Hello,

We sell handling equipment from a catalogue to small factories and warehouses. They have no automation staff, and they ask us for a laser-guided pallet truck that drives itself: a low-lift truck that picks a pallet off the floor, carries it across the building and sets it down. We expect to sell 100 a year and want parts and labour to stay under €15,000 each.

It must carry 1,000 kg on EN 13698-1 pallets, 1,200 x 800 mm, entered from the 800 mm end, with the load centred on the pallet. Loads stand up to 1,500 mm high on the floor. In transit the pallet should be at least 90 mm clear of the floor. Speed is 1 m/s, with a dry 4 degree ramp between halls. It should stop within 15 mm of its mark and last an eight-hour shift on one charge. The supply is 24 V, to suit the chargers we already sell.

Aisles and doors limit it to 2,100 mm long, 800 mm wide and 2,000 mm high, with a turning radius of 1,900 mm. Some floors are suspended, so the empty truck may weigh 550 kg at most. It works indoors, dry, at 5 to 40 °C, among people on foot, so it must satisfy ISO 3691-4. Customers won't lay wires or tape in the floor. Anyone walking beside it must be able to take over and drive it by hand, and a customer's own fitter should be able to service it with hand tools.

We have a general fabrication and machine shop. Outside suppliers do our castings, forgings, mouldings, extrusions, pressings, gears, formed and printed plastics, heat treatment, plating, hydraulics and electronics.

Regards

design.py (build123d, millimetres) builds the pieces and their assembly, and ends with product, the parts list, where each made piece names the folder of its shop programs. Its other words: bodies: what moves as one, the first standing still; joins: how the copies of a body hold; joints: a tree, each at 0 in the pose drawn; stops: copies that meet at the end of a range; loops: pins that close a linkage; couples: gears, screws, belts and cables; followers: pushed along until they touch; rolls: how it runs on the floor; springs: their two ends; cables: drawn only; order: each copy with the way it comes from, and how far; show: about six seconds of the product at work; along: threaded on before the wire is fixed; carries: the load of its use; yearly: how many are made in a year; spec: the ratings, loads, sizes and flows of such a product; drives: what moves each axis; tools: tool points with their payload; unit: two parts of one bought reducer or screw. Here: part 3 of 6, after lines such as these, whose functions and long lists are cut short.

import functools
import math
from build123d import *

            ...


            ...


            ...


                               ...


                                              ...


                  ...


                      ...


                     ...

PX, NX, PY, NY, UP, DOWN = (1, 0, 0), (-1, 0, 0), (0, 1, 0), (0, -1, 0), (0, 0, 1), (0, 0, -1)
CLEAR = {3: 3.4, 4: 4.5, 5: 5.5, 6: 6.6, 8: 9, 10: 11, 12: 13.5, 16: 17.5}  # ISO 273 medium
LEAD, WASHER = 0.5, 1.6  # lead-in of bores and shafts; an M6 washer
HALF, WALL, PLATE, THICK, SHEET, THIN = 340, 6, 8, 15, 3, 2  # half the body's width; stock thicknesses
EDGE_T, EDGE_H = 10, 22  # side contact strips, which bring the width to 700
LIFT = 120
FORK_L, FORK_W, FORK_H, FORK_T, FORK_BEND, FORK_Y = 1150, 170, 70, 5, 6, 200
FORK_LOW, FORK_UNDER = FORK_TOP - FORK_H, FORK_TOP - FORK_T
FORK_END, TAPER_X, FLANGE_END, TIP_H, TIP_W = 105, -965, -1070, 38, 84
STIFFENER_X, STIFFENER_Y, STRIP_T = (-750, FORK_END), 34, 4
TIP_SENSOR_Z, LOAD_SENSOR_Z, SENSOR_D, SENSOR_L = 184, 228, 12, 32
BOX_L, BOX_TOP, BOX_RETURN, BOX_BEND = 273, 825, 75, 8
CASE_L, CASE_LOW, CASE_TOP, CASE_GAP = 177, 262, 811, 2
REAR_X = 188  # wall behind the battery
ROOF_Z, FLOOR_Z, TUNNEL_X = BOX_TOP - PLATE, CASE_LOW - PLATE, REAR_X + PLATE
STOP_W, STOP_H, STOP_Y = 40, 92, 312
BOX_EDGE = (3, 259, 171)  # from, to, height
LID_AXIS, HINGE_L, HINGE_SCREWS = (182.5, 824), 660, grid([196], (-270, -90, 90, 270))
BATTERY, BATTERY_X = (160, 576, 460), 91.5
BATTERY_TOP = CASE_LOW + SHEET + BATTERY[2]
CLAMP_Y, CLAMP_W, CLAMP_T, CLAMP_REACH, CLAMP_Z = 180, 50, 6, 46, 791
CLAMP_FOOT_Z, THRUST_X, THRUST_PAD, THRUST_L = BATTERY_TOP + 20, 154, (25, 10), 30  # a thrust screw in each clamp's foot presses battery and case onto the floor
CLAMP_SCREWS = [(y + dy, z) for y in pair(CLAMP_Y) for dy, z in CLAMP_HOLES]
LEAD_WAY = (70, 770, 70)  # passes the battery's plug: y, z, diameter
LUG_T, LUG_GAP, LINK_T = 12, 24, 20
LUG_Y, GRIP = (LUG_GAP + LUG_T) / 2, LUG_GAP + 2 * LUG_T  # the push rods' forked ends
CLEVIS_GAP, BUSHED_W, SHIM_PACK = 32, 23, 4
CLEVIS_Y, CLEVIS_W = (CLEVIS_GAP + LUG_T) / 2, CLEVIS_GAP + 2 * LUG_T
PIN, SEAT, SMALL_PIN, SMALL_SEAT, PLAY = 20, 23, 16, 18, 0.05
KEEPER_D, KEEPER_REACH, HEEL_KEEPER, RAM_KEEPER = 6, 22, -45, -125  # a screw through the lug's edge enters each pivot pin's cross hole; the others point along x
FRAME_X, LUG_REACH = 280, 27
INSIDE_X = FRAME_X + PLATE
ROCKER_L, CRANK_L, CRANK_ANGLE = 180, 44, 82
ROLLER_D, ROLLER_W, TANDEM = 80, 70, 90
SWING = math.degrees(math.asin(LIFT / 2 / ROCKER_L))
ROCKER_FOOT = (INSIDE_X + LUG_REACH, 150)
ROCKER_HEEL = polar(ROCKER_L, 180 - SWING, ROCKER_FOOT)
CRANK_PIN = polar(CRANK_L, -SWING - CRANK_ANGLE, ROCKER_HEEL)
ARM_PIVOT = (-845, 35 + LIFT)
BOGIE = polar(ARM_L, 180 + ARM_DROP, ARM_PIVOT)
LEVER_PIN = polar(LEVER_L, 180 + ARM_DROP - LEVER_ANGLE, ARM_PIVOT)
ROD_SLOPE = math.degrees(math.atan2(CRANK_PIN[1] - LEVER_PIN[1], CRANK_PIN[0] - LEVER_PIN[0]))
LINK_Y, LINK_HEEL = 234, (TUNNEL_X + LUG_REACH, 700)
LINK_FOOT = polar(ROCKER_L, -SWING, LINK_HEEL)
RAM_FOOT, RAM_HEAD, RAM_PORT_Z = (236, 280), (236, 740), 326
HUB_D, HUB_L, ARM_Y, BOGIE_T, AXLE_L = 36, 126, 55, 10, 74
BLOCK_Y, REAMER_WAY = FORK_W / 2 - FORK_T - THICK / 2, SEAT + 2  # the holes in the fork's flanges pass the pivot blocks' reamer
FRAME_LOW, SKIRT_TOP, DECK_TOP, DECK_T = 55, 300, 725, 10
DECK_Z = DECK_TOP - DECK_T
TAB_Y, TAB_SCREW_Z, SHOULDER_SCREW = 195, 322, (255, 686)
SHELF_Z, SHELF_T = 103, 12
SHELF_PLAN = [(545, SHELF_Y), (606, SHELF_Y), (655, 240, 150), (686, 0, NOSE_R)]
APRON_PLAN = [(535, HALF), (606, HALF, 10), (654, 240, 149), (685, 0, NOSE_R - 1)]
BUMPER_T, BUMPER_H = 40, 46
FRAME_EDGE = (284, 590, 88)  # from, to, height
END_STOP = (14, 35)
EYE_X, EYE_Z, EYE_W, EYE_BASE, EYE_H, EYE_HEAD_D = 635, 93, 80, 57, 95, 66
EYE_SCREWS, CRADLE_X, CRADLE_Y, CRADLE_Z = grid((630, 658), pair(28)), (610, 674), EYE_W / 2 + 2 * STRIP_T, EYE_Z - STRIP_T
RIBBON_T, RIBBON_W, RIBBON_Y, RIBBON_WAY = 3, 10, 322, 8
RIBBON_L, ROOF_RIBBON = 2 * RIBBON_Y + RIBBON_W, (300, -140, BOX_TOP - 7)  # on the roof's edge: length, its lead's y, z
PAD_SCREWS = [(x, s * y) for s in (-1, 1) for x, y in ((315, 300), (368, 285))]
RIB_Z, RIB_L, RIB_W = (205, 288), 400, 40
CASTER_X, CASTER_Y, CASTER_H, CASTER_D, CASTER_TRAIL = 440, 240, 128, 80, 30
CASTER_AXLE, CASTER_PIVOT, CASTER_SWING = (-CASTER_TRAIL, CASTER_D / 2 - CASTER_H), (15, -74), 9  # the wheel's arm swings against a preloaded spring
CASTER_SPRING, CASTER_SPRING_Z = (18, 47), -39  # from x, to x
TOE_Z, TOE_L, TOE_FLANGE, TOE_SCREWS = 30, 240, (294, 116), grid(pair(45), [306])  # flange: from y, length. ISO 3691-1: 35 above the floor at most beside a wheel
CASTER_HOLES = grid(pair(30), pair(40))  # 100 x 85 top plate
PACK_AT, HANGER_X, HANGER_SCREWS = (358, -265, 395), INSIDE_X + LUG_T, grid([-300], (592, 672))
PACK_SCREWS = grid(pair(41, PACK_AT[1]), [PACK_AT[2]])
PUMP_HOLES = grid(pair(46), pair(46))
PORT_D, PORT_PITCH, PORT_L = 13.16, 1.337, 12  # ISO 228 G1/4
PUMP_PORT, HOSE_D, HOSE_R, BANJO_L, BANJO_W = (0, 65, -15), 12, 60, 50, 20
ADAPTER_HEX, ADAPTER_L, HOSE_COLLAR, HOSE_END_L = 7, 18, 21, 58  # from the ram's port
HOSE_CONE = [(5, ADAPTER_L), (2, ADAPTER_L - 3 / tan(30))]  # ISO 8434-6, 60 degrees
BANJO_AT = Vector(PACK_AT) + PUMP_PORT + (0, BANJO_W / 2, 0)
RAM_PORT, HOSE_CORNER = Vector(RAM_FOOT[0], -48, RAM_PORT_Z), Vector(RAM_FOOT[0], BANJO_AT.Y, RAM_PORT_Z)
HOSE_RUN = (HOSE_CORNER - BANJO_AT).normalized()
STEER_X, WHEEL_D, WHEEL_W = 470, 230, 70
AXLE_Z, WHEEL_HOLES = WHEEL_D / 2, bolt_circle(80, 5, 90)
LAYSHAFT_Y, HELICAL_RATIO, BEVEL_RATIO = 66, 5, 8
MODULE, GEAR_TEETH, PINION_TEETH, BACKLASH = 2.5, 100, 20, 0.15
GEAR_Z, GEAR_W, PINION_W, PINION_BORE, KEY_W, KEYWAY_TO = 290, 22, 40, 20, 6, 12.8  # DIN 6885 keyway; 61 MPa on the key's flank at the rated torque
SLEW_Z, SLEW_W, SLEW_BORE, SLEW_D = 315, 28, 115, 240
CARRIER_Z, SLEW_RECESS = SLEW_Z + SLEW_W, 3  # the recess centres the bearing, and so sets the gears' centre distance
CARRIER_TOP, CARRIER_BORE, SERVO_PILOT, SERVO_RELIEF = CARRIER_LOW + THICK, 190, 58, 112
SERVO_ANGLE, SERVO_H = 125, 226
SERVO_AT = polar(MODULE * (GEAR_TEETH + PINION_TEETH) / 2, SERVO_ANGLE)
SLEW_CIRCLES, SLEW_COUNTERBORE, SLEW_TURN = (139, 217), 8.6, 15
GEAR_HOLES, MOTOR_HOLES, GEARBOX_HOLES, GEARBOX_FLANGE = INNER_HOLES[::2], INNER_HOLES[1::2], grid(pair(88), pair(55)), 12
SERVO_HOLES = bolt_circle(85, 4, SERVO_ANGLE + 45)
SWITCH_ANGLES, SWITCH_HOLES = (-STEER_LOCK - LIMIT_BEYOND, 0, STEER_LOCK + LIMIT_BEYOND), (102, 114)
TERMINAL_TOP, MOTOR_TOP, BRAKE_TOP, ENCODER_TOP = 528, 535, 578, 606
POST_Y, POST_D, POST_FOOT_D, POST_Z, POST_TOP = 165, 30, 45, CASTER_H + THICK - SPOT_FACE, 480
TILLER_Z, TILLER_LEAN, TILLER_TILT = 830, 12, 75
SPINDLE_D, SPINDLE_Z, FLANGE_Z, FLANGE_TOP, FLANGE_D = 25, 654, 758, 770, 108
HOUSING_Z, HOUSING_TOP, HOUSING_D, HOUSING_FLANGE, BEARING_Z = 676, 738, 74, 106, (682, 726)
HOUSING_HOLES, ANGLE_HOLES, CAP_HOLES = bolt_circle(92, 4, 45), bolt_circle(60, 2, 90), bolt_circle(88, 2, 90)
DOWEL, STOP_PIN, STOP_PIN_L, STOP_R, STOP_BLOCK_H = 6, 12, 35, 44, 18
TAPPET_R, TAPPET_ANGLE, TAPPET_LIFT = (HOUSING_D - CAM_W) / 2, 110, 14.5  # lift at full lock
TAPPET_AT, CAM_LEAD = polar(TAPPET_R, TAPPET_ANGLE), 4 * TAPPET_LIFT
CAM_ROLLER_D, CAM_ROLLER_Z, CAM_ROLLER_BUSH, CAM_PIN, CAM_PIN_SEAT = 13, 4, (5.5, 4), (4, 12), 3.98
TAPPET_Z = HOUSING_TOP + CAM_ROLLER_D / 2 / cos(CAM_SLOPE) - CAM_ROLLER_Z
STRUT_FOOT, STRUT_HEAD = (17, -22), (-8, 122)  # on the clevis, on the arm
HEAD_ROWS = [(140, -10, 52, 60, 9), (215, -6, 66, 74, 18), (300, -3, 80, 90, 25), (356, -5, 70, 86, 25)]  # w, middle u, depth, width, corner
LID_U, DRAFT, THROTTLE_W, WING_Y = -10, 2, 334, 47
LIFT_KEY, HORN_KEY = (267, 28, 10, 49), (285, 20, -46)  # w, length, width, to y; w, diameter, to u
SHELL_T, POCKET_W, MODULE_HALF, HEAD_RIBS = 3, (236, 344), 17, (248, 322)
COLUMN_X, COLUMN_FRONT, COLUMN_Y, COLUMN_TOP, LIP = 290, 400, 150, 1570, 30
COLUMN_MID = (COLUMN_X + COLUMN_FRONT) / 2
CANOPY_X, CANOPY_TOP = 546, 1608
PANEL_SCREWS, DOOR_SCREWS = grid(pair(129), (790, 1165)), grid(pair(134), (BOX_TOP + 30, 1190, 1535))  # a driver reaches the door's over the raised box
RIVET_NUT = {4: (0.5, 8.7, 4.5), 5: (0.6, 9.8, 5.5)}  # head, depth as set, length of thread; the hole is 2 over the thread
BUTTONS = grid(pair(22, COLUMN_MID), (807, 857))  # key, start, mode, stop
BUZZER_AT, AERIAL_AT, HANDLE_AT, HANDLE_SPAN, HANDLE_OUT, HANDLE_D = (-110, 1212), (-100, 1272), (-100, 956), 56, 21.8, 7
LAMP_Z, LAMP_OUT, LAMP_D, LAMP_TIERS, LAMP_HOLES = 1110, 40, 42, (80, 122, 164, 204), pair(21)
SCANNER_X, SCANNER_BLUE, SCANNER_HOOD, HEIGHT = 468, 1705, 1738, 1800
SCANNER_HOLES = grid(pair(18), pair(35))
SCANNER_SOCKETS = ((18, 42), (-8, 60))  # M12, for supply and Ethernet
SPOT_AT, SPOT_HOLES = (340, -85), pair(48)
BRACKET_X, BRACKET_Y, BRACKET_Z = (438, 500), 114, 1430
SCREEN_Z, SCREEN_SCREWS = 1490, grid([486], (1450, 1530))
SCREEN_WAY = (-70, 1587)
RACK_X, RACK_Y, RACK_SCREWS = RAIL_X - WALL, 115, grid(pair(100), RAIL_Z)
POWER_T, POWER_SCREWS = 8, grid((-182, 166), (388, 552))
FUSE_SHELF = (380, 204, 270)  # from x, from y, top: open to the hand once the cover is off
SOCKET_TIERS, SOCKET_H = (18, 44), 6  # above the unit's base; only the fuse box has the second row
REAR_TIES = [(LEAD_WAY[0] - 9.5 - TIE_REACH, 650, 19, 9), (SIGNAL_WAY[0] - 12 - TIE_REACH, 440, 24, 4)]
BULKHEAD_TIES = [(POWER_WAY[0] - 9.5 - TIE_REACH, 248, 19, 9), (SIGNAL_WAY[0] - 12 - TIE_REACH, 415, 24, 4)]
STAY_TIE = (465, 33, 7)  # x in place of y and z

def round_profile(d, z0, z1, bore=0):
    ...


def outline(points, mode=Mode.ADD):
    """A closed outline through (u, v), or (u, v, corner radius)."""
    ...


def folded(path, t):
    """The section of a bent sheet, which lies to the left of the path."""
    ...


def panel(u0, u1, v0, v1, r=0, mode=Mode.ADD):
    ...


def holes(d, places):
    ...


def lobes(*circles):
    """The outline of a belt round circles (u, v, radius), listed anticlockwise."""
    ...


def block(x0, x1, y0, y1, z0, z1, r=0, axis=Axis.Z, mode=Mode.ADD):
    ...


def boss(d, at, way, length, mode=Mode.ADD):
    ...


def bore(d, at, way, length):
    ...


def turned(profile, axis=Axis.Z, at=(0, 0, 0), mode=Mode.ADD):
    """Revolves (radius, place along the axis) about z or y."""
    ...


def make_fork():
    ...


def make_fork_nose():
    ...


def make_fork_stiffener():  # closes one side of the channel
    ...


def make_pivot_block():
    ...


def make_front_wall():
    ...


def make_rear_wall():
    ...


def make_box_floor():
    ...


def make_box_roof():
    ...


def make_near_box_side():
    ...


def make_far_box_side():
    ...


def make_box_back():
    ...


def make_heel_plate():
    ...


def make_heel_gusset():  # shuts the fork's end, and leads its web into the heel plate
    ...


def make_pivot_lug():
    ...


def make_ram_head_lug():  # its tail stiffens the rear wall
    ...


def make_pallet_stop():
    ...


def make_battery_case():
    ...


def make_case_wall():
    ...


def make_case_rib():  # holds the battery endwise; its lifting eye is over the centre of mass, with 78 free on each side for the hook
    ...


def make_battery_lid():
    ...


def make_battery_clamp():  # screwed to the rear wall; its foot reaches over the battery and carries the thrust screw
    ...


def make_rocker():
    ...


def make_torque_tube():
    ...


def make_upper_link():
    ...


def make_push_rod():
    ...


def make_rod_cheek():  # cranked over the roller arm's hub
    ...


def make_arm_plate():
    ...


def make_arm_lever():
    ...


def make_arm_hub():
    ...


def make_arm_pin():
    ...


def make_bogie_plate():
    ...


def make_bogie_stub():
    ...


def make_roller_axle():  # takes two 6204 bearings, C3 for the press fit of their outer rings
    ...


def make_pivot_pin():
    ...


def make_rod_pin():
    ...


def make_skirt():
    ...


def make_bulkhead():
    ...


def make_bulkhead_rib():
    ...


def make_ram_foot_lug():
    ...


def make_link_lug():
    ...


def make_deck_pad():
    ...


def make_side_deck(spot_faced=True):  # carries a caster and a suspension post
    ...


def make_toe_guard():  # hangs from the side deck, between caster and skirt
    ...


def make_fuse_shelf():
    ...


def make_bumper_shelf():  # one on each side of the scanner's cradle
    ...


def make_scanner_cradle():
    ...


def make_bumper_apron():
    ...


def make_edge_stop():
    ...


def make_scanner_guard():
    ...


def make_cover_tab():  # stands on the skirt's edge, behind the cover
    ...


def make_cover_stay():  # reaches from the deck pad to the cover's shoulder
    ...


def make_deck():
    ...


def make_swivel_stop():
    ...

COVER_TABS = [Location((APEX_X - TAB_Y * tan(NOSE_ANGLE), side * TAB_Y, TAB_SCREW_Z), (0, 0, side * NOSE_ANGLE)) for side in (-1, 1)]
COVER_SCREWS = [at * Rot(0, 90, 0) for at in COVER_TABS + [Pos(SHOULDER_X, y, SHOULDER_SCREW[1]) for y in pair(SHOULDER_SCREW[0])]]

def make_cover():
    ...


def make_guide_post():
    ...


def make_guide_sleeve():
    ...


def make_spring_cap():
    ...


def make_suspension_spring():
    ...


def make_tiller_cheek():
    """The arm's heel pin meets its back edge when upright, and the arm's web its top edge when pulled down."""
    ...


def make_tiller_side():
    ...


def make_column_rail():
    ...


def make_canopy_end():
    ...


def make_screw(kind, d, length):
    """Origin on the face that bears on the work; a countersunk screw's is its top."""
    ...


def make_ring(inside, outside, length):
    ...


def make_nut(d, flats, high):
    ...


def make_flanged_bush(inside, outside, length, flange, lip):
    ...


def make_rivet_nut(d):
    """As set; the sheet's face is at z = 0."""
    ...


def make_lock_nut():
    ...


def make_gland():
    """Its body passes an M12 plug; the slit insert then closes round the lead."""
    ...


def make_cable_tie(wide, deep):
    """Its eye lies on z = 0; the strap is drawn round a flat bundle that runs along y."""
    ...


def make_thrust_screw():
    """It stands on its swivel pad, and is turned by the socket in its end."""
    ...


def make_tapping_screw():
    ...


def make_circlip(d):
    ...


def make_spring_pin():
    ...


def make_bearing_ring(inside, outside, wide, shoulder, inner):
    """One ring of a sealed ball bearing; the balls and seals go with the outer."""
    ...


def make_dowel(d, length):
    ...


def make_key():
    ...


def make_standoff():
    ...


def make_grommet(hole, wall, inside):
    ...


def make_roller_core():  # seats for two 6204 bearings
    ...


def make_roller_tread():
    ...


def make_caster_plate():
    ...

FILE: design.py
def make_caster_fork():  # with the arm's pivot bolt, its two stops and the spring's seat
    (x, z), (near, far) = CASTER_PIVOT, CASTER_SPRING
    peg = x + (near - x) / cos(CASTER_SWING) + (CASTER_SPRING_Z + 6 - z) * tan(CASTER_SWING)
    with BuildPart() as part:
        with BuildSketch(Plane.XZ):
            outline([(-32, -17, 4), (x - 8, z - 13, 10), (x + 10, z - 13, 10), (far + 4, CASTER_SPRING_Z - 15), (far + 4, -17, 4)])
        extrude(amount=30, both=True)
        block(-80, far, -26, 26, -CASTER_H, -22, mode=Mode.SUBTRACT)
        boss(64, (0, 0, -10.05), DOWN, 8)
        bore(16.1, (0, 0, 0), DOWN, 30)
        boss(10, (x, -33, z), PY, 66)
        boss(12, (peg, 0, CASTER_SPRING_Z), PX, far - peg)
        for y in pair(18):
            block(near - 12, near - 4, *pair(3, y), -32, -22)
    return part.part


def make_caster_arm():  # with its axle bolt and nut
    seat = CASTER_SPRING[0]
    with BuildPart() as part:
        with BuildSketch(Plane.XZ):
            lobes((*CASTER_AXLE, 13), (*CASTER_PIVOT, 11))
            panel(seat - 16, seat, CASTER_PIVOT[1], CASTER_SPRING_Z + 13)
            holes(10.1, [CASTER_PIVOT])
        extrude(amount=25.8, both=True)
        block(-80, 80, -22, 22, -CASTER_H, 0, mode=Mode.SUBTRACT)
        block(seat - 4, seat, -22, 22, *pair(13, CASTER_SPRING_Z))
        boss(12, (CASTER_AXLE[0], -32.5, CASTER_AXLE[1]), PY, 65)
        for side in (-1, 1):
            with BuildSketch(Plane((CASTER_AXLE[0], side * 25.8, CASTER_AXLE[1]), z_dir=(0, side, 0))):
                RegularPolygon(9, 6, major_radius=False)
            extrude(amount=6)
    return part.part


def make_caster_wheel():  # with its spacers and thread guards
    with BuildPart() as part:
        turned(symmetric([(6.05, 21.8), (11, 21.8), (11, 21), (26, 21), (30, 20), (CASTER_D / 2, 20, 5)]), Axis.Y, (CASTER_AXLE[0], 0, CASTER_AXLE[1]))
    return part.part


def make_wheel_rim():
    w = WHEEL_W / 2
    with BuildPart() as part:
        turned([(25, 8), (80, 8, 6), (86, -w), (95, -w), (95, w), (86, w), (82, 20, 4), (25, 20)], Axis.Y)
        for x, z in WHEEL_HOLES:
            bore(CLEAR[10], (x, 0, z), PY, 30)
    return part.part


def make_wheel_tyre():
    with BuildPart() as part:
        turned(symmetric([(95, WHEEL_W / 2), (WHEEL_D / 2, WHEEL_W / 2, 6)]), Axis.Y)
    return part.part


def make_gearbox_housing():
    with BuildPart() as part:
        turned([(0, 33), (42, 33), (46, 41), (76, 41, 4), (76, 96, 10), (38, 100), (36, 114, 4), (0, 114)], Axis.Y, (0, 0, AXLE_Z))  # bevel case
        block(-42, 42, 41, 95, AXLE_Z + 45, 240, 14)
        with BuildSketch(Plane.XY.offset(238)):  # helical case
            lobes((0, 0, 82), (0, LAYSHAFT_Y, 62))
        extrude(amount=46)
        boss(232, (0, 0, GEAR_Z), DOWN, GEARBOX_FLANGE)
        boss(79.95, (0, 0, GEAR_Z), UP, 8)
        turned([(0, 33), (31, 33), (31, 53), (69, 53), (69, 90), (31, 92), (31, 109), (0, 109)], Axis.Y, (0, 0, AXLE_Z), Mode.SUBTRACT)
        bore(20.1, (0, LAYSHAFT_Y, AXLE_Z), UP, 270.1 - AXLE_Z)
        bore(114, (0, LAYSHAFT_Y, 244), UP, 20)
        turned([(0, 244), (13, 244), (13, 269.9), (20.05, 269.9), (20.05, 284.1), (15.05, 284.1), (15.05, 300), (0, 300)], mode=Mode.SUBTRACT)
        for x, y in GEARBOX_HOLES:
            bore(CLEAR[10], (x, y, GEAR_Z), DOWN, GEARBOX_FLANGE)
        for x, z in bolt_circle(112, 8, 22.5):  # cover screws
            boss(10, (x, 95, AXLE_Z + z), PY, 9)
    return part.part


def make_gearbox_input():  # helical pinion at its pitch size
    with BuildPart() as part:
        turned([(0, 245), (10.9, 245), (10.9, 270), (20, 270), (20, 284), (15, 284), (15, 325), (9.5, 325), (9.5, 295), (0, 295)])
        block(7, 10, -3, 3, 295, 325)  # key
    return part.part


def make_gearbox_layshaft():  # helical wheel and bevel pinion at their pitch sizes
    with BuildPart() as part:
        turned([(0, 160), (5.5, 160), (7.9, 179), (7.9, 186), (10, 186), (10, 244.1), (54.9, 244.1), (54.9, 263), (10, 263), (10, 270), (0, 270)])
    return part.part


def make_gearbox_output():  # wheel flange, shaft and crown wheel
    with BuildPart() as part:
        turned([(0, 10), (24, 10), (24.95, 11), (24.95, 20), (52, 20), (52, 32), (17.5, 32), (17.5, 78), (45, 78), (45, 71.8), (64, 74.2), (64, 87), (22, 87), (22, 93.9),
                (17.5, 93.9), (17.5, 108), (0, 108)], Axis.Y)
        for x, z in WHEEL_HOLES:
            bore(10, (x, 20, z), PY, 12)
    return part.part


def make_gearbox_seal():  # its lip presses on the shaft
    with BuildPart() as part:
        turned([(31.3, 0), (31.3, 5), (29.5, 5), (29.5, 1.5), (19.5, 1.5), (19, 5), (18, 5), (17.2, 4), (18, 0)])
    return part.part


def make_slewing_ring(inner):  # the rollers are one ridge on the inner ring
    r, seat, edge = (88.75, SLEW_BORE / 2, 1.4) if inner else (89.25, SLEW_D / 2, -1.4)
    with BuildPart() as part:
        turned([(seat + edge, 0), (r, 0), (r, 6), (r + 8, SLEW_W / 2), (r, SLEW_W - 6), (r, SLEW_W), (seat + edge, SLEW_W), (seat, SLEW_W - 1.4), (seat, 1.4)])
        with Locations((0, 0, SLEW_W)), PolarLocations(SLEW_CIRCLES[not inner] / 2, 12):
            Hole(4) if inner else CounterBoreHole(CLEAR[8] / 2, 7, SLEW_COUNTERBORE)
    return part.part


def make_traction_stator():
    z = CARRIER_Z
    with BuildPart() as part:
        turned([(12.55, z - 4), (56.5, z - 4), (57.45, z - 3), (57.45, z), (80, z), (80, z + 12), (60, z + 12), (60, MOTOR_TOP, 5), (12.55, MOTOR_TOP), (12.55, MOTOR_TOP - 15),
                (50, MOTOR_TOP - 15), (50, 500), (33, 500), (33, 380), (50, 380), (50, z + 17), (12.55, z + 17)])
        block(55, 84, -8, 8, CARRIER_TOP + 2, CARRIER_TOP + 14)  # flag for the steering switches
        block(-88, -55, -16, 16, 490, TERMINAL_TOP, 4)  # terminal box
        for x, y in MOTOR_HOLES:
            bore(CLEAR[8], (x, y, z), UP, 12)
    return part.part


def make_traction_rotor():
    with BuildPart() as part:
        turned([(0, 297), (8.5, 297), (9.5, 298), (9.5, 330), (12.5, 330), (12.5, CARRIER_Z + 17.1), (16, CARRIER_Z + 17.1), (16, 380), (32, 380), (32, 500), (16, 500), (16, MOTOR_TOP - 15.1),
                (12.5, MOTOR_TOP - 15.1), (12.5, MOTOR_TOP + 7), (38, MOTOR_TOP + 7), (38, MOTOR_TOP + 14), (7, MOTOR_TOP + 14), (7, BRAKE_TOP + 10), (20, BRAKE_TOP + 10),
                (20, BRAKE_TOP + 12), (0, BRAKE_TOP + 12)])  # shaft, magnets, brake disc and code disc
        block(6.9, 10, -3, 3, 295, 327, mode=Mode.SUBTRACT)
    return part.part


def make_traction_brake():
    with BuildPart() as part:
        turned([(14, MOTOR_TOP), (51.5, MOTOR_TOP), (51.5, BRAKE_TOP, 3), (9, BRAKE_TOP), (9, MOTOR_TOP + 14.2), (40, MOTOR_TOP + 14.2), (40, MOTOR_TOP + 6.8), (14, MOTOR_TOP + 6.8)])
    return part.part


def make_traction_encoder():
    with BuildPart() as part:
        turned([(24, BRAKE_TOP), (29, BRAKE_TOP), (29, ENCODER_TOP, 3), (0, ENCODER_TOP), (0, BRAKE_TOP + 16), (24, BRAKE_TOP + 16)])
        boss(14, (-26, 0, BRAKE_TOP + 16), NX, 14)  # M12 socket
    return part.part


def make_steering_gearbox():
    with BuildPart() as part:
        turned([(12.55, -12), (SERVO_PILOT / 2 - 1, -12), (SERVO_PILOT / 2 - 0.025, -11), (SERVO_PILOT / 2 - 0.025, 0), (50, 0), (50, 8), (34, 8), (34, 82), (0, 82), (0, 25.1), (24.05, 25.1), (24.05, 9.9), (12.55, 9.9)])
        with Locations(*SERVO_HOLES):
            Hole(CLEAR[6] / 2)
    return part.part


def make_steering_motor():
    with BuildPart() as part:
        block(-30, 30, -30, 30, 82, 154, 16)
        block(-29, 29, -29, 29, 154, 190, 15)  # spring brake
        boss(54, (0, 0, 190), UP, 24)  # absolute encoder
        boss(16, (0, 0, SERVO_H), DOWN, 12)  # socket
    return part.part


def make_steering_shaft():  # planet carrier and output shaft
    end = GEAR_Z - 2 - CARRIER_TOP
    with BuildPart() as part:
        turned([(0, end + 0.5), (PINION_BORE / 2 - 0.5, end + 0.5), (PINION_BORE / 2, end + 1), (PINION_BORE / 2, end + PINION_W), (12.5, end + PINION_W), (12.5, 10), (24, 10), (24, 25), (0, 25)])
        add(make_key().moved(Pos(0, 0, end)), mode=Mode.SUBTRACT)
        bore(6, (0, 0, end), UP, 18)
    return part.part


def make_steering_switch():
    with BuildPart() as part:
        block(87, 121, -9, 9, 0, 12, 2)
        with Locations(*grid(SWITCH_HOLES, [0])):
            Hole(CLEAR[4] / 2)
    return part.part


def ram_eye(neck):
    """A cylinder's eye about the origin, with its neck toward +z."""
    with BuildPart() as part:
        with BuildSketch(Plane.XZ):
            Circle(20)
            panel(-14, 14, 0, neck + 1)
            holes(PIN, [(0, 0)])
        extrude(amount=BUSHED_W / 2, both=True)
    return part.part


def make_ram_barrel():
    port = RAM_PORT_Z - RAM_FOOT[1]
    with BuildPart() as part:
        add(ram_eye(24))
        turned([(0, 24), (25, 24, 3), (25, 275, 3), (0, 275)])
        boss(22, (0, -20, port), NY, 28)  # G1/4 port with its hose-burst valve
        turned([(0, 42), (10, 42), (10, 50), (20, 50), (20, 82 + LIFT), (12.55, 82 + LIFT), (12.55, 275), (0, 275)], mode=Mode.SUBTRACT)
        bore(6, (0, 0, port), NY, -RAM_PORT.Y)
        bore(PORT_D, (0, RAM_PORT.Y, port), PY, PORT_L + 2)
    return part.part


def make_ram_rod():
    with BuildPart() as part:
        add(ram_eye(42))
        turned([(0, 42), (12.5, 42), (12.5, 258), (19.95, 258), (19.95, 290), (0, 290)])
    return part.part


def make_pack_manifold():  # pump, check, relief and lowering valves, strainer and flow control
    back = HANGER_X - PACK_AT[0]
    with BuildPart() as part:
        block(back, 57, -57, 57, -35, 35, 4)
        boss(36, (57, -22, 5), PX, 52)  # lowering valve's coil
        boss(22, (57, 18, -10), PX, 18)  # relief valve
        boss(22, PUMP_PORT, NY, 8)
        bore(6, PUMP_PORT, NY, 40)
        bore(PORT_D, PUMP_PORT, NY, PORT_L + 2)
        for y, z in PACK_SCREWS:
            bore(10, (back, y - PACK_AT[1], z - PACK_AT[2]), PX, 22)
        for (x, y), side in grid(PUMP_HOLES, (-1, 1)):
            bore(6, (x, y, side * 35), (0, 0, -side), 15)
    return part.part


def make_hose_adapter():
    with BuildPart() as part:
        with BuildSketch():
            RegularPolygon(9.5, 6, major_radius=False)
            holes(4, [(0, 0)])
        extrude(amount=ADAPTER_HEX)
        turned([(2, -PORT_L), (PORT_D / 2, -PORT_L), (PORT_D / 2, ADAPTER_L), *HOSE_CONE])
    return part.part


def make_hose_end():  # cone, collar and crimped ferrule
    with BuildPart() as part:
        turned([*HOSE_CONE[::-1], (5.7, ADAPTER_L + 1.2), (5.7, HOSE_COLLAR), (4.2, HOSE_COLLAR), (4.2, HOSE_END_L - 30), (8.5, HOSE_END_L - 30), (8.5, HOSE_END_L), (2, HOSE_END_L)])
    return part.part


def make_hose_nut():  # turns on the hose end, behind its collar
    with BuildPart() as part:
        with BuildSketch(Plane.XY.offset(ADAPTER_HEX + 2)):
            RegularPolygon(9.5, 6, major_radius=False)
            holes(8.6, [(0, 0)])
        extrude(amount=15)
        bore(PORT_D, (0, 0, 0), UP, HOSE_COLLAR)
    return part.part


def make_hose_banjo():  # its eye lies about z, its ferrule along x
    with BuildPart() as part:
        Cylinder(12, BANJO_W)
        boss(11, (0, 0, 0), PX, 20)
        boss(17, (20, 0, 0), PX, BANJO_L - 20)
        Hole(PORT_D / 2 + 0.1)
        Cylinder(9, 8, mode=Mode.SUBTRACT)
        bore(4, (0, 0, 0), PX, BANJO_L)
    return part.part


def make_banjo_bolt():
    with BuildPart() as part:
        with BuildSketch():
            RegularPolygon(9.5, 6, major_radius=False)
        extrude(amount=7)
        boss(PORT_D, (0, 0, 0), DOWN, BANJO_W + PORT_L)
        bore(6, (0, 0, -6), DOWN, BANJO_W + PORT_L)
        bore(4, (-PORT_D, 0, -BANJO_W / 2), PX, 2 * PORT_D)
    return part.part


def make_pack_motor():
    with BuildPart() as part:
        with BuildSketch(Plane.XY.offset(35)):
            RectangleRounded(112, 112, 8)
            holes(CLEAR[6], PUMP_HOLES)
        extrude(amount=8)
        turned([(0, 35), (54, 35), (54, 178, 10), (0, 178)])
        block(48, 92, -22, 22, 90, 135, 6)  # start contactor
    return part.part


def make_pack_tank():
    with BuildPart() as part:
        with BuildSketch(Plane.XY.offset(-43)):
            RectangleRounded(112, 112, 8)
            holes(CLEAR[6], PUMP_HOLES)
            holes(102, [(0, 0)])
        extrude(amount=8)
        turned([(54, -35), (54, -190, 14), (0, -190), (0, -187), (51, -187, 11), (51, -35)])
        boss(26, (52, 0, -60), PX, 22)  # filler and breather
    return part.part


# ---------------------------------------------------------------- bought electrics and fittings
def make_battery():  # a sealed pack: cells, links, fuse and protection board lie insulated under its lid
    deep, wide, high = BATTERY
    with BuildPart() as part:
        block(*pair(deep / 2), *pair(wide / 2), 0, high - THIN, 5)
        block(*pair(deep / 2 - THIN), *pair(wide / 2 - THIN), high - THIN, high, 3)  # lid
        boss(44, (0, -LEAD_WAY[0], high), UP, 12)  # isolator
        block(-20, 20, *pair(5, -LEAD_WAY[0]), high + 12, high + 28, 4)
        block(-30, 25, *pair(27, LEAD_WAY[0]), high, LEAD_WAY[1] - CASE_LOW - SHEET + 13, 4)  # shrouded plug
    return part.part


def make_hinge_leaf(fixed):
    """One half of the lid's continuous hinge, about its pin."""
    side, step = (1 if fixed else -1), HINGE_L / 11
    with BuildPart() as part:
        with BuildSketch(Plane.XZ):
            Circle(4)
            outline([(0, side), (side * 20, side), (side * 20, side * 2.5), (0, side * 2.5)])
        extrude(amount=HINGE_L / 2, both=True)
        for k in range(1 if fixed else 0, 11, 2):
            bore(9.6, (0, k * step - HINGE_L / 2 - 0.1, 0), PY, step + 0.2)
        boss(4 if fixed else 4.1, (0, -HINGE_L / 2, 0), PY, HINGE_L, Mode.ADD if fixed else Mode.SUBTRACT)
        if fixed:
            for x, y in HINGE_SCREWS:
                bore(CLEAR[4], (x - LID_AXIS[0], y, 0), UP, 4)
    return part.part


def make_side_edge(length):
    with BuildPart() as part:
        with BuildSketch(Plane.YZ):
            outline(symmetric([(0, EDGE_H / 2), (EDGE_T, EDGE_H / 2, 6)]))
        extrude(amount=length / 2, both=True)
    return part.part


def make_contact_ribbon(length):
    with BuildPart() as part:
        block(*pair(length / 2), *pair(RIBBON_W / 2), 0, RIBBON_T)
        fillet(part.edges().filter_by(Axis.X).group_by(Axis.Z)[-1], 1)
    return part.part


def make_bumper_edge():
    (x0, y0, _), (x1, y1, _) = APRON_PLAN[1:3]
    with BuildPart() as part:
        with BuildSketch():
            folded(symmetric([(x0 + (x1 - x0) / 12, y0 + (y1 - y0) / 12), *APRON_PLAN[2:]]), BUMPER_T)
        extrude(amount=BUMPER_H)
        fillet(part.edges().filter_by(GeomType.CIRCLE).group_by(SortBy.RADIUS)[-1], 12)
    return part.part


def make_barrel_sensor():  # M12 x 1, its face at z = 0
    with BuildPart() as part:
        turned(round_profile(SENSOR_D, -SENSOR_L, 0))
    return part.part


def make_obstacle_scanner():
    with BuildPart() as part:
        block(*pair(EYE_W / 2), *pair(EYE_W / 2), 0, EYE_BASE, 8)
        turned([(0, EYE_BASE), (EYE_HEAD_D / 2, EYE_BASE), (EYE_HEAD_D / 2 - 3, EYE_H, 4), (0, EYE_H)])
        for x, y in EYE_SCREWS:
            bore(5, (x - EYE_X, y, 0), UP, 10)
    return part.part


def make_scanner_base():
    with BuildPart() as part:
        block(-52, 52, -56, 56, 0, SCANNER_BLUE - CANOPY_TOP, 30)
        for y, z in SCANNER_SOCKETS:
            boss(16, (-50, y, z), NX, 22)
        for x, y in SCANNER_HOLES:
            bore(6, (x, y, 0), UP, 13)
    return part.part


def make_scanner_hood():
    high = SCANNER_HOOD - SCANNER_BLUE
    with BuildPart() as part:
        block(-52, 52, -56, 56, 0, 14, 30)
        turned([(0, 14), (50, 14), (49, high - 8), (53, high - 7), (53, high - 3), (38, high), (10.05, high), (10.05, high - 8), (16, high - 8), (16, high - 14), (0, high - 14)])
    return part.part


def make_scanner_head():
    high = HEIGHT - SCANNER_HOOD
    with BuildPart() as part:
        turned([(0, -13.9), (15.9, -13.9), (15.9, -8.1), (10, -8.1), (10, 0.5), (34, 0.5), (30, high, 8), (0, high)])
        bore(34, (25, 0, high / 2), PX, 12)  # optical window
    return part.part


def make_spotlight():
    with BuildPart() as part:
        block(-42, 42, -56, 56, 0, THIN, 6)
        block(-42, 42, -36, 36, THIN, 24, 8)
        for y in pair(33):
            block(-14, 14, *pair(3, y), 20, 66, 10, Axis.Y)
        with BuildSketch(Plane.XZ):
            outline([(-17, 52), (-17, 79), (-20, 79), (-20, 77), (-22, 77), (-22, 83), (20, 83, 30), (52, 68, 6), (52, 52)])
        revolve(axis=Axis((0, 0, 52), PX))
        block(-64, -20, -8, 8, 79.5, 82)  # visor, with a beaded tip
        boss(9, (-64, -8, 77.5), PY, 16)
        for y in SPOT_HOLES:
            bore(CLEAR[5], (0, y, 0), UP, THIN)
    return part.part


def make_spotlight_lens():
    with BuildPart() as part:
        turned([(0, -5), (27, -5), (27, -2), (25, -2), (25, 30, 8), (0, 38)])
    return part.part


def make_touchscreen():
    x = BRACKET_X[1] + 1
    with BuildPart() as part:
        block(x - 29, x, *pair(BRACKET_Y - SHEET), *pair(58, SCREEN_Z), 4, Axis.X)
        block(x, x + 34, *pair(BRACKET_Y), *pair(76, SCREEN_Z), 10, Axis.X)
        block(x + 32, x + 34, *pair(88), *pair(60, SCREEN_Z), mode=Mode.SUBTRACT)
        boss(16, (x + 14, SCREEN_WAY[0], SCREEN_Z - 76), DOWN, 8)  # socket
        for (sx, z), side in grid(SCREEN_SCREWS, (-1, 1)):
            bore(5, (sx, side * (BRACKET_Y - SHEET), z), (0, -side, 0), 10)
    return part.part


def make_screen_glass():
    with BuildPart() as part:
        Box(2, 173, 117)
    return part.part

def make_lamp_base():
    """The tower lamp's wall foot, elbow, body, tie rod and cap; the wall is at y = 0."""
    with BuildPart() as part:
        turned([(0, 0), (28, 0), (28, -7, 2), (15, -7), (15, -LAMP_OUT - 16, 10), (0, -LAMP_OUT - 16)], Axis.Y)
        turned([(0, 0), (12, 0), (12, 30), (LAMP_D / 2, 42), (LAMP_D / 2, LAMP_TIERS[0]), (2, LAMP_TIERS[0]), (2, LAMP_TIERS[-1]), (0, LAMP_TIERS[-1])], at=(0, -LAMP_OUT, 0))
        turned(round_profile(LAMP_D, 0, 12), at=(0, -LAMP_OUT, LAMP_TIERS[-1]))
        for x in LAMP_HOLES:
            bore(CLEAR[4], (x, 0, 0), NY, 7)
    return part.part


def make_lamp_tier(high):
    with BuildPart() as part:
        turned(round_profile(LAMP_D, 0, high, 4.1))
    return part.part


def make_panel_device(kind):
    """A 22 mm panel device; the panel's face is at z = 0."""
    front = {"stop": [(14.75, 0), (14.75, 11, 1.2), (9, 11), (9, 20), (15, 20, 1.5), (15, 39, 9.5), (0, 39)], "button": [(14.75, 0), (14.75, 11, 1.2), (11.25, 11), (11.25, 10.5), (0, 10.5)]}
    with BuildPart() as part:
        turned([(0, -14), (11, -14), (11, 0), *front.get(kind, [(15, 0), (15, 9, 2), (0, 9)])])
        if kind == "key":
            block(-1.2, 1.2, -10, 10, 8, 42, 5, Axis.X)
        if kind == "selector":
            block(-3.5, 3.5, -14, 14, 8, 25, 3)
        if kind == "buzzer":
            boss(20, (0, 0, 0), DOWN, 40)
    return part.part


def make_contacts(depth):  # they clip on behind the nut
    with BuildPart() as part:
        block(-15, 15, -15, 15, -20, -14, 2)
        block(-10, 10, -20, 20, -depth, -20)
    return part.part


def make_aerial():
    """The door's face is at x = 0."""
    with BuildPart() as part:
        boss(8, (0, 0, 0), PX, 14)
        boss(14, (0, 0, 0), NX, 40)
        add(Solid.make_cone(6, 4, 138, Plane((-32, 0, 0), z_dir=(sin(9), 0, cos(9)))))
    return part.part


def make_door_handle():
    with BuildPart() as part:
        with BuildLine(Plane.XZ) as bow:
            FilletPolyline(*symmetric([(0, HANDLE_SPAN / 2), (-HANDLE_OUT, HANDLE_SPAN / 2)]), radius=9)
        with BuildSketch(Plane((0, 0, HANDLE_SPAN / 2), z_dir=NX)):
            Circle(HANDLE_D / 2)
        sweep(path=bow.line)
        for z in pair(HANDLE_SPAN / 2):
            bore(4, (0, 0, z), NX, 9)
    return part.part


def make_control_gear(gear, fins=0, rows=1, ends=(-1, 1), lid=()):
    """A cased unit on z = 0, with two ears, and keyed sockets along its top (1) or bottom (-1) end, or on its lid"""
    _, _, wide, high, deep, count, pitch, socket_d = gear
    body = wide / 2 - 12
    with BuildPart() as part:
        with BuildSketch():
            RectangleRounded(wide, high - 12, 4)
            holes(CLEAR[4], grid(pair(wide / 2 - 6), [0]))
        extrude(amount=4)
        block(-body, body, *pair(high / 2 - SOCKET_H), 4, deep, 5)
        for (k, z), end in grid(grid(range(count), SOCKET_TIERS[:rows]), ends):
            boss(socket_d, ((k - (count - 1) / 2) * pitch, 0, z), (0, end, 0), high / 2)
        for k in lid:
            boss(socket_d, ((k - (count - 1) / 2) * pitch, 0, deep), UP, SOCKET_H)
        if fins:
            with Locations((0, 0, deep)), GridLocations(2 * (body - 5) / fins, 1, fins, 1):
                Box((body - 5) / fins, high, 12, mode=Mode.SUBTRACT)
    return part.part


def make_strut_half(tube):
    """One half of the tiller's gas spring, from its eye along +x"""
    with BuildPart() as part:
        boss(12, (0, -3, 0), PY, 6)
        boss(5.8, (4, 0, 0), PX, 12 if tube else 68)
        boss(15, (16, 0, 0), PX, 70) if tube else boss(11.9, (68, 0, 0), PX, 6)
        if tube:
            bore(12, (20, 0, 0), PX, 57)
            bore(5.9, (20, 0, 0), PX, 66)
        bore(DOWEL + 0.1, (0, -3, 0), PY, 6)
    return part.part


def make_angle_sensor():
    with BuildPart() as part:
        turned(round_profile(HOUSING_D, HOUSING_Z - 14, HOUSING_Z, 40))
        for x, y in ANGLE_HOLES:
            bore(CLEAR[3], (x, y, HOUSING_Z), DOWN, 14)
    return part.part


def make_angle_rotor():
    with BuildPart() as part:
        turned(round_profile(39.8, SPINDLE_Z, HOUSING_Z - 1, SPINDLE_D + PLAY))
        bore(3, (0, 0, SPINDLE_Z + 4), PX, 20)
    return part.part


def make_tiller_switches():  # switches and tilt sensor, with the throttle's shaft
    with BuildPart() as part:
        block(*pair(MODULE_HALF, LID_U), -23.7, 23.7, POCKET_W[0] + 0.3, POCKET_W[1] - 0.3, 3, Axis.X)
        boss(10, (LID_U, -WING_Y - 16, THROTTLE_W), PY, 2 * (WING_Y + 16))
    return part.part


def make_lift_key():  # a rocker under the thumb: one end lifts, the other lowers
    w, long, wide, out = LIFT_KEY
    with BuildPart() as part:
        with BuildSketch(Plane.YZ):
            outline([(23.7, w - long / 2), (out, w - long / 2, 2), (out - 3, w), (out, w + long / 2, 2), (23.7, w + long / 2)])
        extrude(amount=wide / 2, both=True)
        block(*pair(wide / 2), 0, out, *pair(long / 2, w), 3, Axis.Y, Mode.INTERSECT)
    return part.part


def make_horn_key():
    with BuildPart() as part:
        high = LID_U - MODULE_HALF - HORN_KEY[2]
        turned([(0, 0), (HORN_KEY[1] / 2, 0), (HORN_KEY[1] / 2, high, 2), (0, high)])
    return part.part


def make_belly_button():
    w, u = HEAD_ROWS[-1][:2]
    with BuildPart() as part:
        block(*pair(38, u), -44, 44, w + 3, w + 32, 26)
        fillet(part.edges().group_by(Axis.Z)[-1], 20)
        boss(16, (LID_U, 0, POCKET_W[1] - 0.3), UP, 20)
    return part.part


@functools.cache
def make_throttle_wing():
    with BuildPart() as part:
        with BuildSketch(Plane.XZ):
            lobes((0, 0, 13), (-36, -6, 6))
            lobes((0, 0, 13), (36, -6, 6))
        extrude(amount=-26)
        bore(10, (0, 0, 0), PY, 16)
    return part.part


# ---------------------------------------------------------------- places
SIDES, FORKS, LINKS = (-1, 1), pair(FORK_Y), pair(LINK_Y)


def facing(point, way): return Plane(point, z_dir=way).location
def swung(p, y, angle=0): return Pos(p[0], y, p[1]) * Rot(0, -angle, 0)
def across(p, y, side=1): return facing((p[0], y, p[1]), (0, side, 0))
def pinned(p, ys): return [across(p, y - math.copysign(GRIP / 2, y), math.copysign(1, y)) for y in ys]  # heads inboard
def bushed(p, ys): return [across(p, y + side * LINK_T / 2, side) for y in ys for side in SIDES]
def on_rack(y, z): return Plane((RACK_X, y, z), NY, NX).location
def on_power_plate(y, z): return Plane((INSIDE_X + POWER_T, y, z), PY, PX).location
def on_shelf(y, x): return Plane((x, y, FUSE_SHELF[2]), PY, UP).location
def on_tiller(u, y, w): return tuple((TILLER * Pos(u, y, w)).position)


UNIT, AXLE = Pos(STEER_X, 0, 0), Pos(STEER_X, 0, AXLE_Z)
SERVO = UNIT * Pos(*SERVO_AT, CARRIER_TOP)
MESH = Rot(0, 0, SERVO_ANGLE + 180 + (SERVO_ANGLE % (360 / GEAR_TEETH) - 180 / GEAR_TEETH) * GEAR_TEETH / PINION_TEETH)
PINION = UNIT * Pos(*SERVO_AT, GEAR_Z - 2) * MESH
POSTS = [Pos(STEER_X, y, 0) for y in pair(POST_Y)]
CASTERS = [Pos(CASTER_X, y, CASTER_H) for y in pair(CASTER_Y)]
TOE_GUARDS = [Pos(CASTER_X, 0, 0) * Rot(0, 0, a) for a in (180, 0)]
BANJO = Plane(BANJO_AT, HOSE_RUN, PY).location
TAPPET = UNIT * Pos(*TAPPET_AT, TAPPET_Z) * Rot(0, 0, TAPPET_ANGLE)
CAM_ROLLER = TAPPET * facing((0, 0, CAM_ROLLER_Z), PX)
TILLER_PIVOT = (STEER_X, TILLER_Z)
TILLER = swung(TILLER_PIVOT, 0, -TILLER_LEAN)
STRUT_LOW, STRUT_HIGH = (STEER_X + STRUT_FOOT[0], TILLER_Z + STRUT_FOOT[1]), on_tiller(STRUT_HEAD[0], 0, STRUT_HEAD[1])[::2]
STRUT_ANGLE = math.degrees(math.atan2(STRUT_HIGH[1] - STRUT_LOW[1], STRUT_HIGH[0] - STRUT_LOW[0]))
ROLLERS = [((x, BOGIE[1]), y) for y in FORKS for x in pair(TANDEM / 2, BOGIE[0])]
RODS = [swung(LEVER_PIN, y, ROD_SLOPE) for y in FORKS]
HUBS = [swung(ARM_PIVOT, y) * Rot(-90, 0, 0) for y in FORKS]
BOGIE_PLATES = [Plane((BOGIE[0], y + side * AXLE_L / 2, BOGIE[1]), PX, (0, side, 0)).location for y in FORKS for side in SIDES]
PIVOTS = [(ROCKER_HEEL, FORKS, HEEL_KEEPER), (LINK_HEEL, LINKS, 0), (RAM_HEAD, [0], 0), (ROCKER_FOOT, FORKS, 0), (LINK_FOOT, LINKS, 0), (RAM_FOOT, [0], RAM_KEEPER)]
PIVOT_PINS = [Plane((x, y + CLEVIS_W / 2, z), (cos(a), 0, sin(a)), NY).location for (x, z), ys, a in PIVOTS for y in ys]  # heads toward the tool holes
KEEPERS = [at * facing((KEEPER_REACH, 0, LUG_T / 2), PX) for at in PIVOT_PINS]
SHIMMED = [(ROCKER_HEEL, -FORK_Y), (ROCKER_FOOT, -FORK_Y), *grid([LINK_FOOT], LINKS), (RAM_FOOT, 0)]
ROD_PINS = pinned(LEVER_PIN, FORKS) + pinned(CRANK_PIN, FORKS)
ROD_EYES, TILLER_PIN = grid((LEVER_PIN, CRANK_PIN), FORKS), pinned(TILLER_PIVOT, [0])[0]
PANEL_DEVICES = [Plane((x, -COLUMN_Y, z), PX, NY).location for x, z in BUTTONS] + [facing((COLUMN_MID, COLUMN_Y, BUTTONS[3][1]), PY), facing((COLUMN_FRONT, *BUZZER_AT), PX)]
LAMP, SPOTLIGHT = Pos(COLUMN_MID, -COLUMN_Y - RIVET_NUT[4][0], LAMP_Z), Pos(*SPOT_AT, CANOPY_TOP + RIVET_NUT[5][0])
TIERS = [LAMP * Pos(0, -LAMP_OUT, z) for z in LAMP_TIERS]
DOOR_X, PANEL_X = COLUMN_X - RIVET_NUT[5][0] - THIN, COLUMN_FRONT + RIVET_NUT[5][0]
RIVET_NUTS = ([facing((COLUMN_X, *p), NX) for p in DOOR_SCREWS] + [facing((COLUMN_FRONT, *p), PX) for p in PANEL_SCREWS]
              + [Pos(SPOT_AT[0], SPOT_AT[1] + y, CANOPY_TOP) for y in SPOT_HOLES])
TIES = ([(Plane((x, y, z), PY, way).location, bundle) for x, way, ties in ((TUNNEL_X, PX, REAR_TIES), (FRAME_X, NX, BULKHEAD_TIES)) for y, z, *bundle in ties]
        + [(Plane((STAY_TIE[0], SHOULDER_SCREW[0], DECK_Z - WALL), NX, DOWN).location, STAY_TIE[1:])])


if __name__ == "__main__":
    fork, nose, stiffener, pivot_block, heel_plate, pivot_lug = make_fork(), make_fork_nose(), make_fork_stiffener(), make_pivot_block(), make_heel_plate(), make_pivot_lug()
    ram_head_lug, ram_foot_lug, link_lug, pallet_stop, case_wall, clamp = make_ram_head_lug(), make_ram_foot_lug(), make_link_lug(), make_pallet_stop(), make_case_wall(), make_battery_clamp()
    rocker, link, push_rod, cheek, arm_plate, lever = make_rocker(), make_upper_link(), make_push_rod(), make_rod_cheek(), make_arm_plate(), make_arm_lever()
    hub, arm_pin, bogie_plate, stub, axle, pivot_pin, rod_pin = make_arm_hub(), make_arm_pin(), make_bogie_plate(), make_bogie_stub(), make_roller_axle(), make_pivot_pin(), make_rod_pin()
    rib, pad, side_deck, edge_stop, tab, stay = make_bulkhead_rib(), make_deck_pad(), make_side_deck(), make_edge_stop(), make_cover_tab(), make_cover_stay()
    post, sleeve, spring, spring_cap, tiller_cheek, tiller_side = make_guide_post(), make_guide_sleeve(), make_suspension_spring(), make_spring_cap(), make_tiller_cheek(), make_tiller_side()
    rail, canopy_end, core, tread, sensor, switch = make_column_rail(), make_canopy_end(), make_roller_core(), make_roller_tread(), make_barrel_sensor(), make_steering_switch()
    caster_plate, caster_fork, caster_wheel, standoff, gusset, swivel_stop = make_caster_plate(), make_caster_fork(), make_caster_wheel(), make_standoff(), make_heel_gusset(), make_swivel_stop()
    case_rib, lift_key, thrust_screw, caster_arm, toe_guard, shelf = make_case_rib(), make_lift_key(), make_thrust_screw(), make_caster_arm(), make_toe_guard(), make_bumper_shelf()
    screw, ring, bush, clip, race, nut, dowel, device, side_edge, grommet, rivet_nut, contacts, tie, ribbon = map(functools.cache, (
        make_screw, make_ring, make_flanged_bush, make_circlip, make_bearing_ring, make_nut, make_dowel, make_panel_device, make_side_edge, make_grommet, make_rivet_nut, make_contacts, make_cable_tie, make_contact_ribbon))
    pivot_bush, lid_screw, spring_pin, lock_nut, gland = bush(PIN, SEAT, 11.5, 30, 1.5), make_tapping_screw(), make_spring_pin(), make_lock_nut(), make_gland()
    assembly = Compound(children=[
        Location() * make_skirt(),  # Skirt-1
        Pos(FRAME_X, 0, 0) * make_bulkhead(),  # Bulkhead-1
        *[Pos(INSIDE_X, 0, z) * rib for z in RIB_Z],  # Bulkhead rib
        *[swung(ROCKER_FOOT, y + s * CLEVIS_Y) * pivot_lug for y in FORKS for s in SIDES],  # Pivot lug
        *[Pos(0, y + s * CLEVIS_Y, 0) * link_lug for y in LINKS for s in SIDES],  # Link lug
        *[swung(RAM_FOOT, y) * ram_foot_lug for y in pair(CLEVIS_Y)],  # Ram foot lug
        *[Pos(0, 0, DECK_Z - THICK / 2) * Rot(a, 0, 0) * pad for a in (180, 0)],  # Deck pad
        *[Pos(0, 0, CASTER_H + THICK / 2) * Rot(a, 0, 0) * side_deck for a in (180, 0)],  # Side deck
        Pos(0, 0, FUSE_SHELF[2] - PLATE) * make_fuse_shelf(),  # Fuse shelf-1
        Location() * make_scanner_cradle(),  # Scanner cradle-1
        *[Pos(0, 0, SHELF_Z + SHELF_T / 2) * Rot(a, 0, 0) * shelf for a in (180, 0)],  # Bumper shelf
        Pos(0, 0, FRAME_LOW) * make_bumper_apron(),  # Bumper apron-1
        *[Pos(SHELF_PLAN[1][0] - END_STOP[0] / 2, y, SHELF_Z - END_STOP[1] / 2) * edge_stop for y in pair(HALF + STRIP_T / 2)],  # Edge stop
        Location() * make_scanner_guard(),  # Scanner guard-1
        *[at * tab for at in COVER_TABS],  # Cover tab
        *[Pos(0, y, 0) * stay for y in pair(SHOULDER_SCREW[0])],  # Cover stay
        Location() * make_cover(),  # Cover-1
        *[at * ring(6.4, 18, WASHER) for at in COVER_SCREWS],  # Cover washer
        *[at * Pos(0, 0, WASHER) * screw("button", 6, 12) for at in COVER_SCREWS],  # Cover screw
        Pos(0, 0, DECK_Z) * make_deck(),  # Deck-1
        *[UNIT * Pos(STOP_PIN, y, DECK_TOP + STOP_BLOCK_H / 2) * swivel_stop for y in pair(STOP_R)],  # Swivel stop
        *[Pos(x, y, DECK_TOP) * screw("sunk", 10, 25) for x, y in PAD_SCREWS],  # Deck screw
        Pos(0, 0, FRAME_LOW + 1) * make_bumper_edge(),  # Bumper edge-1
        *[Pos((FRAME_EDGE[0] + FRAME_EDGE[1]) / 2, s * HALF, FRAME_EDGE[2]) * Rot(0, 0, 90 - 90 * s) * side_edge(FRAME_EDGE[1] - FRAME_EDGE[0]) for s in SIDES],  # Frame contact strip
        *[Plane((FRAME_X, y, DECK_Z - 1 - RIBBON_L / 2), UP, NX).location * ribbon(RIBBON_L) for y in pair(RIBBON_Y)],  # Side contact ribbon
        Plane((FRAME_X, 0, DECK_Z + DECK_T / 2), PY, NX).location * ribbon(RIBBON_L),  # Deck contact ribbon-1
        Pos(EYE_X, 0, EYE_Z) * make_obstacle_scanner(),  # Obstacle scanner-1
        *[facing((x, y, CRADLE_Z), DOWN) * screw("button", 5, 12) for x, y in EYE_SCREWS],  # Cradle screw
        *[at * caster_plate for at in CASTERS],  # Caster plate
        *[at * caster_fork for at in CASTERS],  # Caster fork
        *[at * caster_arm for at in CASTERS],  # Caster arm
        *[at * facing((CASTER_SPRING[0], 0, CASTER_SPRING_Z), PX) * ring(12.5, 25, CASTER_SPRING[1] - CASTER_SPRING[0]) for at in CASTERS],  # Caster spring
        *[at * caster_wheel for at in CASTERS],  # Caster wheel
        *[at * facing((x, y, -5), DOWN) * screw("button", 8, 16) for at in CASTERS for x, y in CASTER_HOLES],  # Caster screw
        *[at * toe_guard for at in TOE_GUARDS],  # Toe guard
        *[at * facing((x, y, CASTER_H - STRIP_T), DOWN) * screw("button", 6, 16) for at in TOE_GUARDS for x, y in TOE_SCREWS],  # Toe guard screw

        *[Pos(0, y, 0) * fork for y in FORKS],  # Fork
        *[Pos(0, y, 0) * nose for y in FORKS],  # Fork nose
        *[Pos(sum(STIFFENER_X) / 2, y, 0) * Rot(0, 0, a) * stiffener for y in FORKS for a in (180, 0)],  # Fork stiffener
        *[swung(ARM_PIVOT, y + s * BLOCK_Y) * pivot_block for y in FORKS for s in SIDES],  # Pivot block
        Location() * make_front_wall(),  # Front wall-1
        Pos(REAR_X, 0, 0) * make_rear_wall(),  # Rear wall-1
        Pos(0, 0, FLOOR_Z) * make_box_floor(),  # Box floor-1
        Pos(0, 0, ROOF_Z) * make_box_roof(),  # Box roof-1
        Location() * make_near_box_side(),  # Near box side-1
        Location() * make_far_box_side(),  # Far box side-1
        Pos(BOX_L - WALL, 0, 0) * make_box_back(),  # Box back-1
        *[Pos(0, y + s * CLEVIS_Y, 0) * heel_plate for y in FORKS for s in SIDES],  # Heel plate
        *[Pos(FORK_END + WALL / 2, y, 0) * Rot(0, 0, a) * gusset for y in FORKS for a in (180, 0)],  # Heel gusset
        *[swung(LINK_HEEL, y + s * CLEVIS_Y) * pivot_lug for y in LINKS for s in SIDES],  # Pivot lug
        *[swung(RAM_HEAD, y) * ram_head_lug for y in pair(CLEVIS_Y)],  # Ram head lug
        *[Pos(-STOP_W / 2, y, FORK_LOW + STOP_H / 2) * pallet_stop for y in pair(STOP_Y)],  # Pallet stop
        *[Pos((BOX_EDGE[0] + BOX_EDGE[1]) / 2, s * HALF, BOX_EDGE[2]) * Rot(0, 0, 90 - 90 * s) * side_edge(BOX_EDGE[1] - BOX_EDGE[0]) for s in SIDES],  # Box contact strip
        Plane((BOX_L, 0, ROOF_RIBBON[2]), PY, PX).location * ribbon(ROOF_RIBBON[0]),  # Roof contact ribbon-1
        *[facing(p, NX) * sensor for p in [(1 - FORK_L, y, TIP_SENSOR_Z) for y in FORKS] + [(1, 0, LOAD_SENSOR_Z)]],  # Photo sensor
        *[facing(p, PX) * nut(SENSOR_D, 18, 6) for p in [(FORK_T - FORK_L, y, TIP_SENSOR_Z) for y in FORKS] + [(WALL, 0, LOAD_SENSOR_Z)]],  # Sensor nut
        Location() * make_battery_case(),  # Battery case-1
        *[Pos(x, 0, 0) * case_wall for x in (WALL + 1, CASE_L - 1 - SHEET)],  # Case wall
        *[Pos(BATTERY_X, 0, 0) * Rot(0, 0, a) * case_rib for a in (180, 0)],  # Case rib
        Pos(BATTERY_X, 0, CASE_LOW + SHEET) * make_battery(),  # Battery-1
        *[Pos(0, y, 0) * clamp for y in pair(CLAMP_Y)],  # Battery clamp
        *[facing((REAR_X - CLAMP_T, *p), NX) * screw("button", 6, 16) for p in CLAMP_SCREWS],  # Clamp screw
        *[Pos(THRUST_X, y, BATTERY_TOP) * thrust_screw for y in pair(CLAMP_Y)],  # Thrust screw
        *[Pos(THRUST_X, y, CLAMP_FOOT_Z + CLAMP_T) * nut(8, 13, 4) for y in pair(CLAMP_Y)],  # Thrust nut
        Location() * make_battery_lid(),  # Battery lid-1
        swung(LID_AXIS, 0) * make_hinge_leaf(True),  # Hinge fixed leaf-1
        swung(LID_AXIS, 0) * make_hinge_leaf(False),  # Hinge moving leaf-1
        *[Pos(x, y, BOX_TOP + 1.5) * screw("button", 4, 8) for x, y in HINGE_SCREWS],  # Small screw

        *[swung(ROCKER_HEEL, y, -SWING) * rocker for y in FORKS],  # Rocker
        across(polar(ROCKER_L / 2, -SWING, ROCKER_HEEL), 0) * make_torque_tube(),  # Torque tube-1
        *[swung(LINK_HEEL, y, -SWING) * link for y in LINKS],  # Upper link
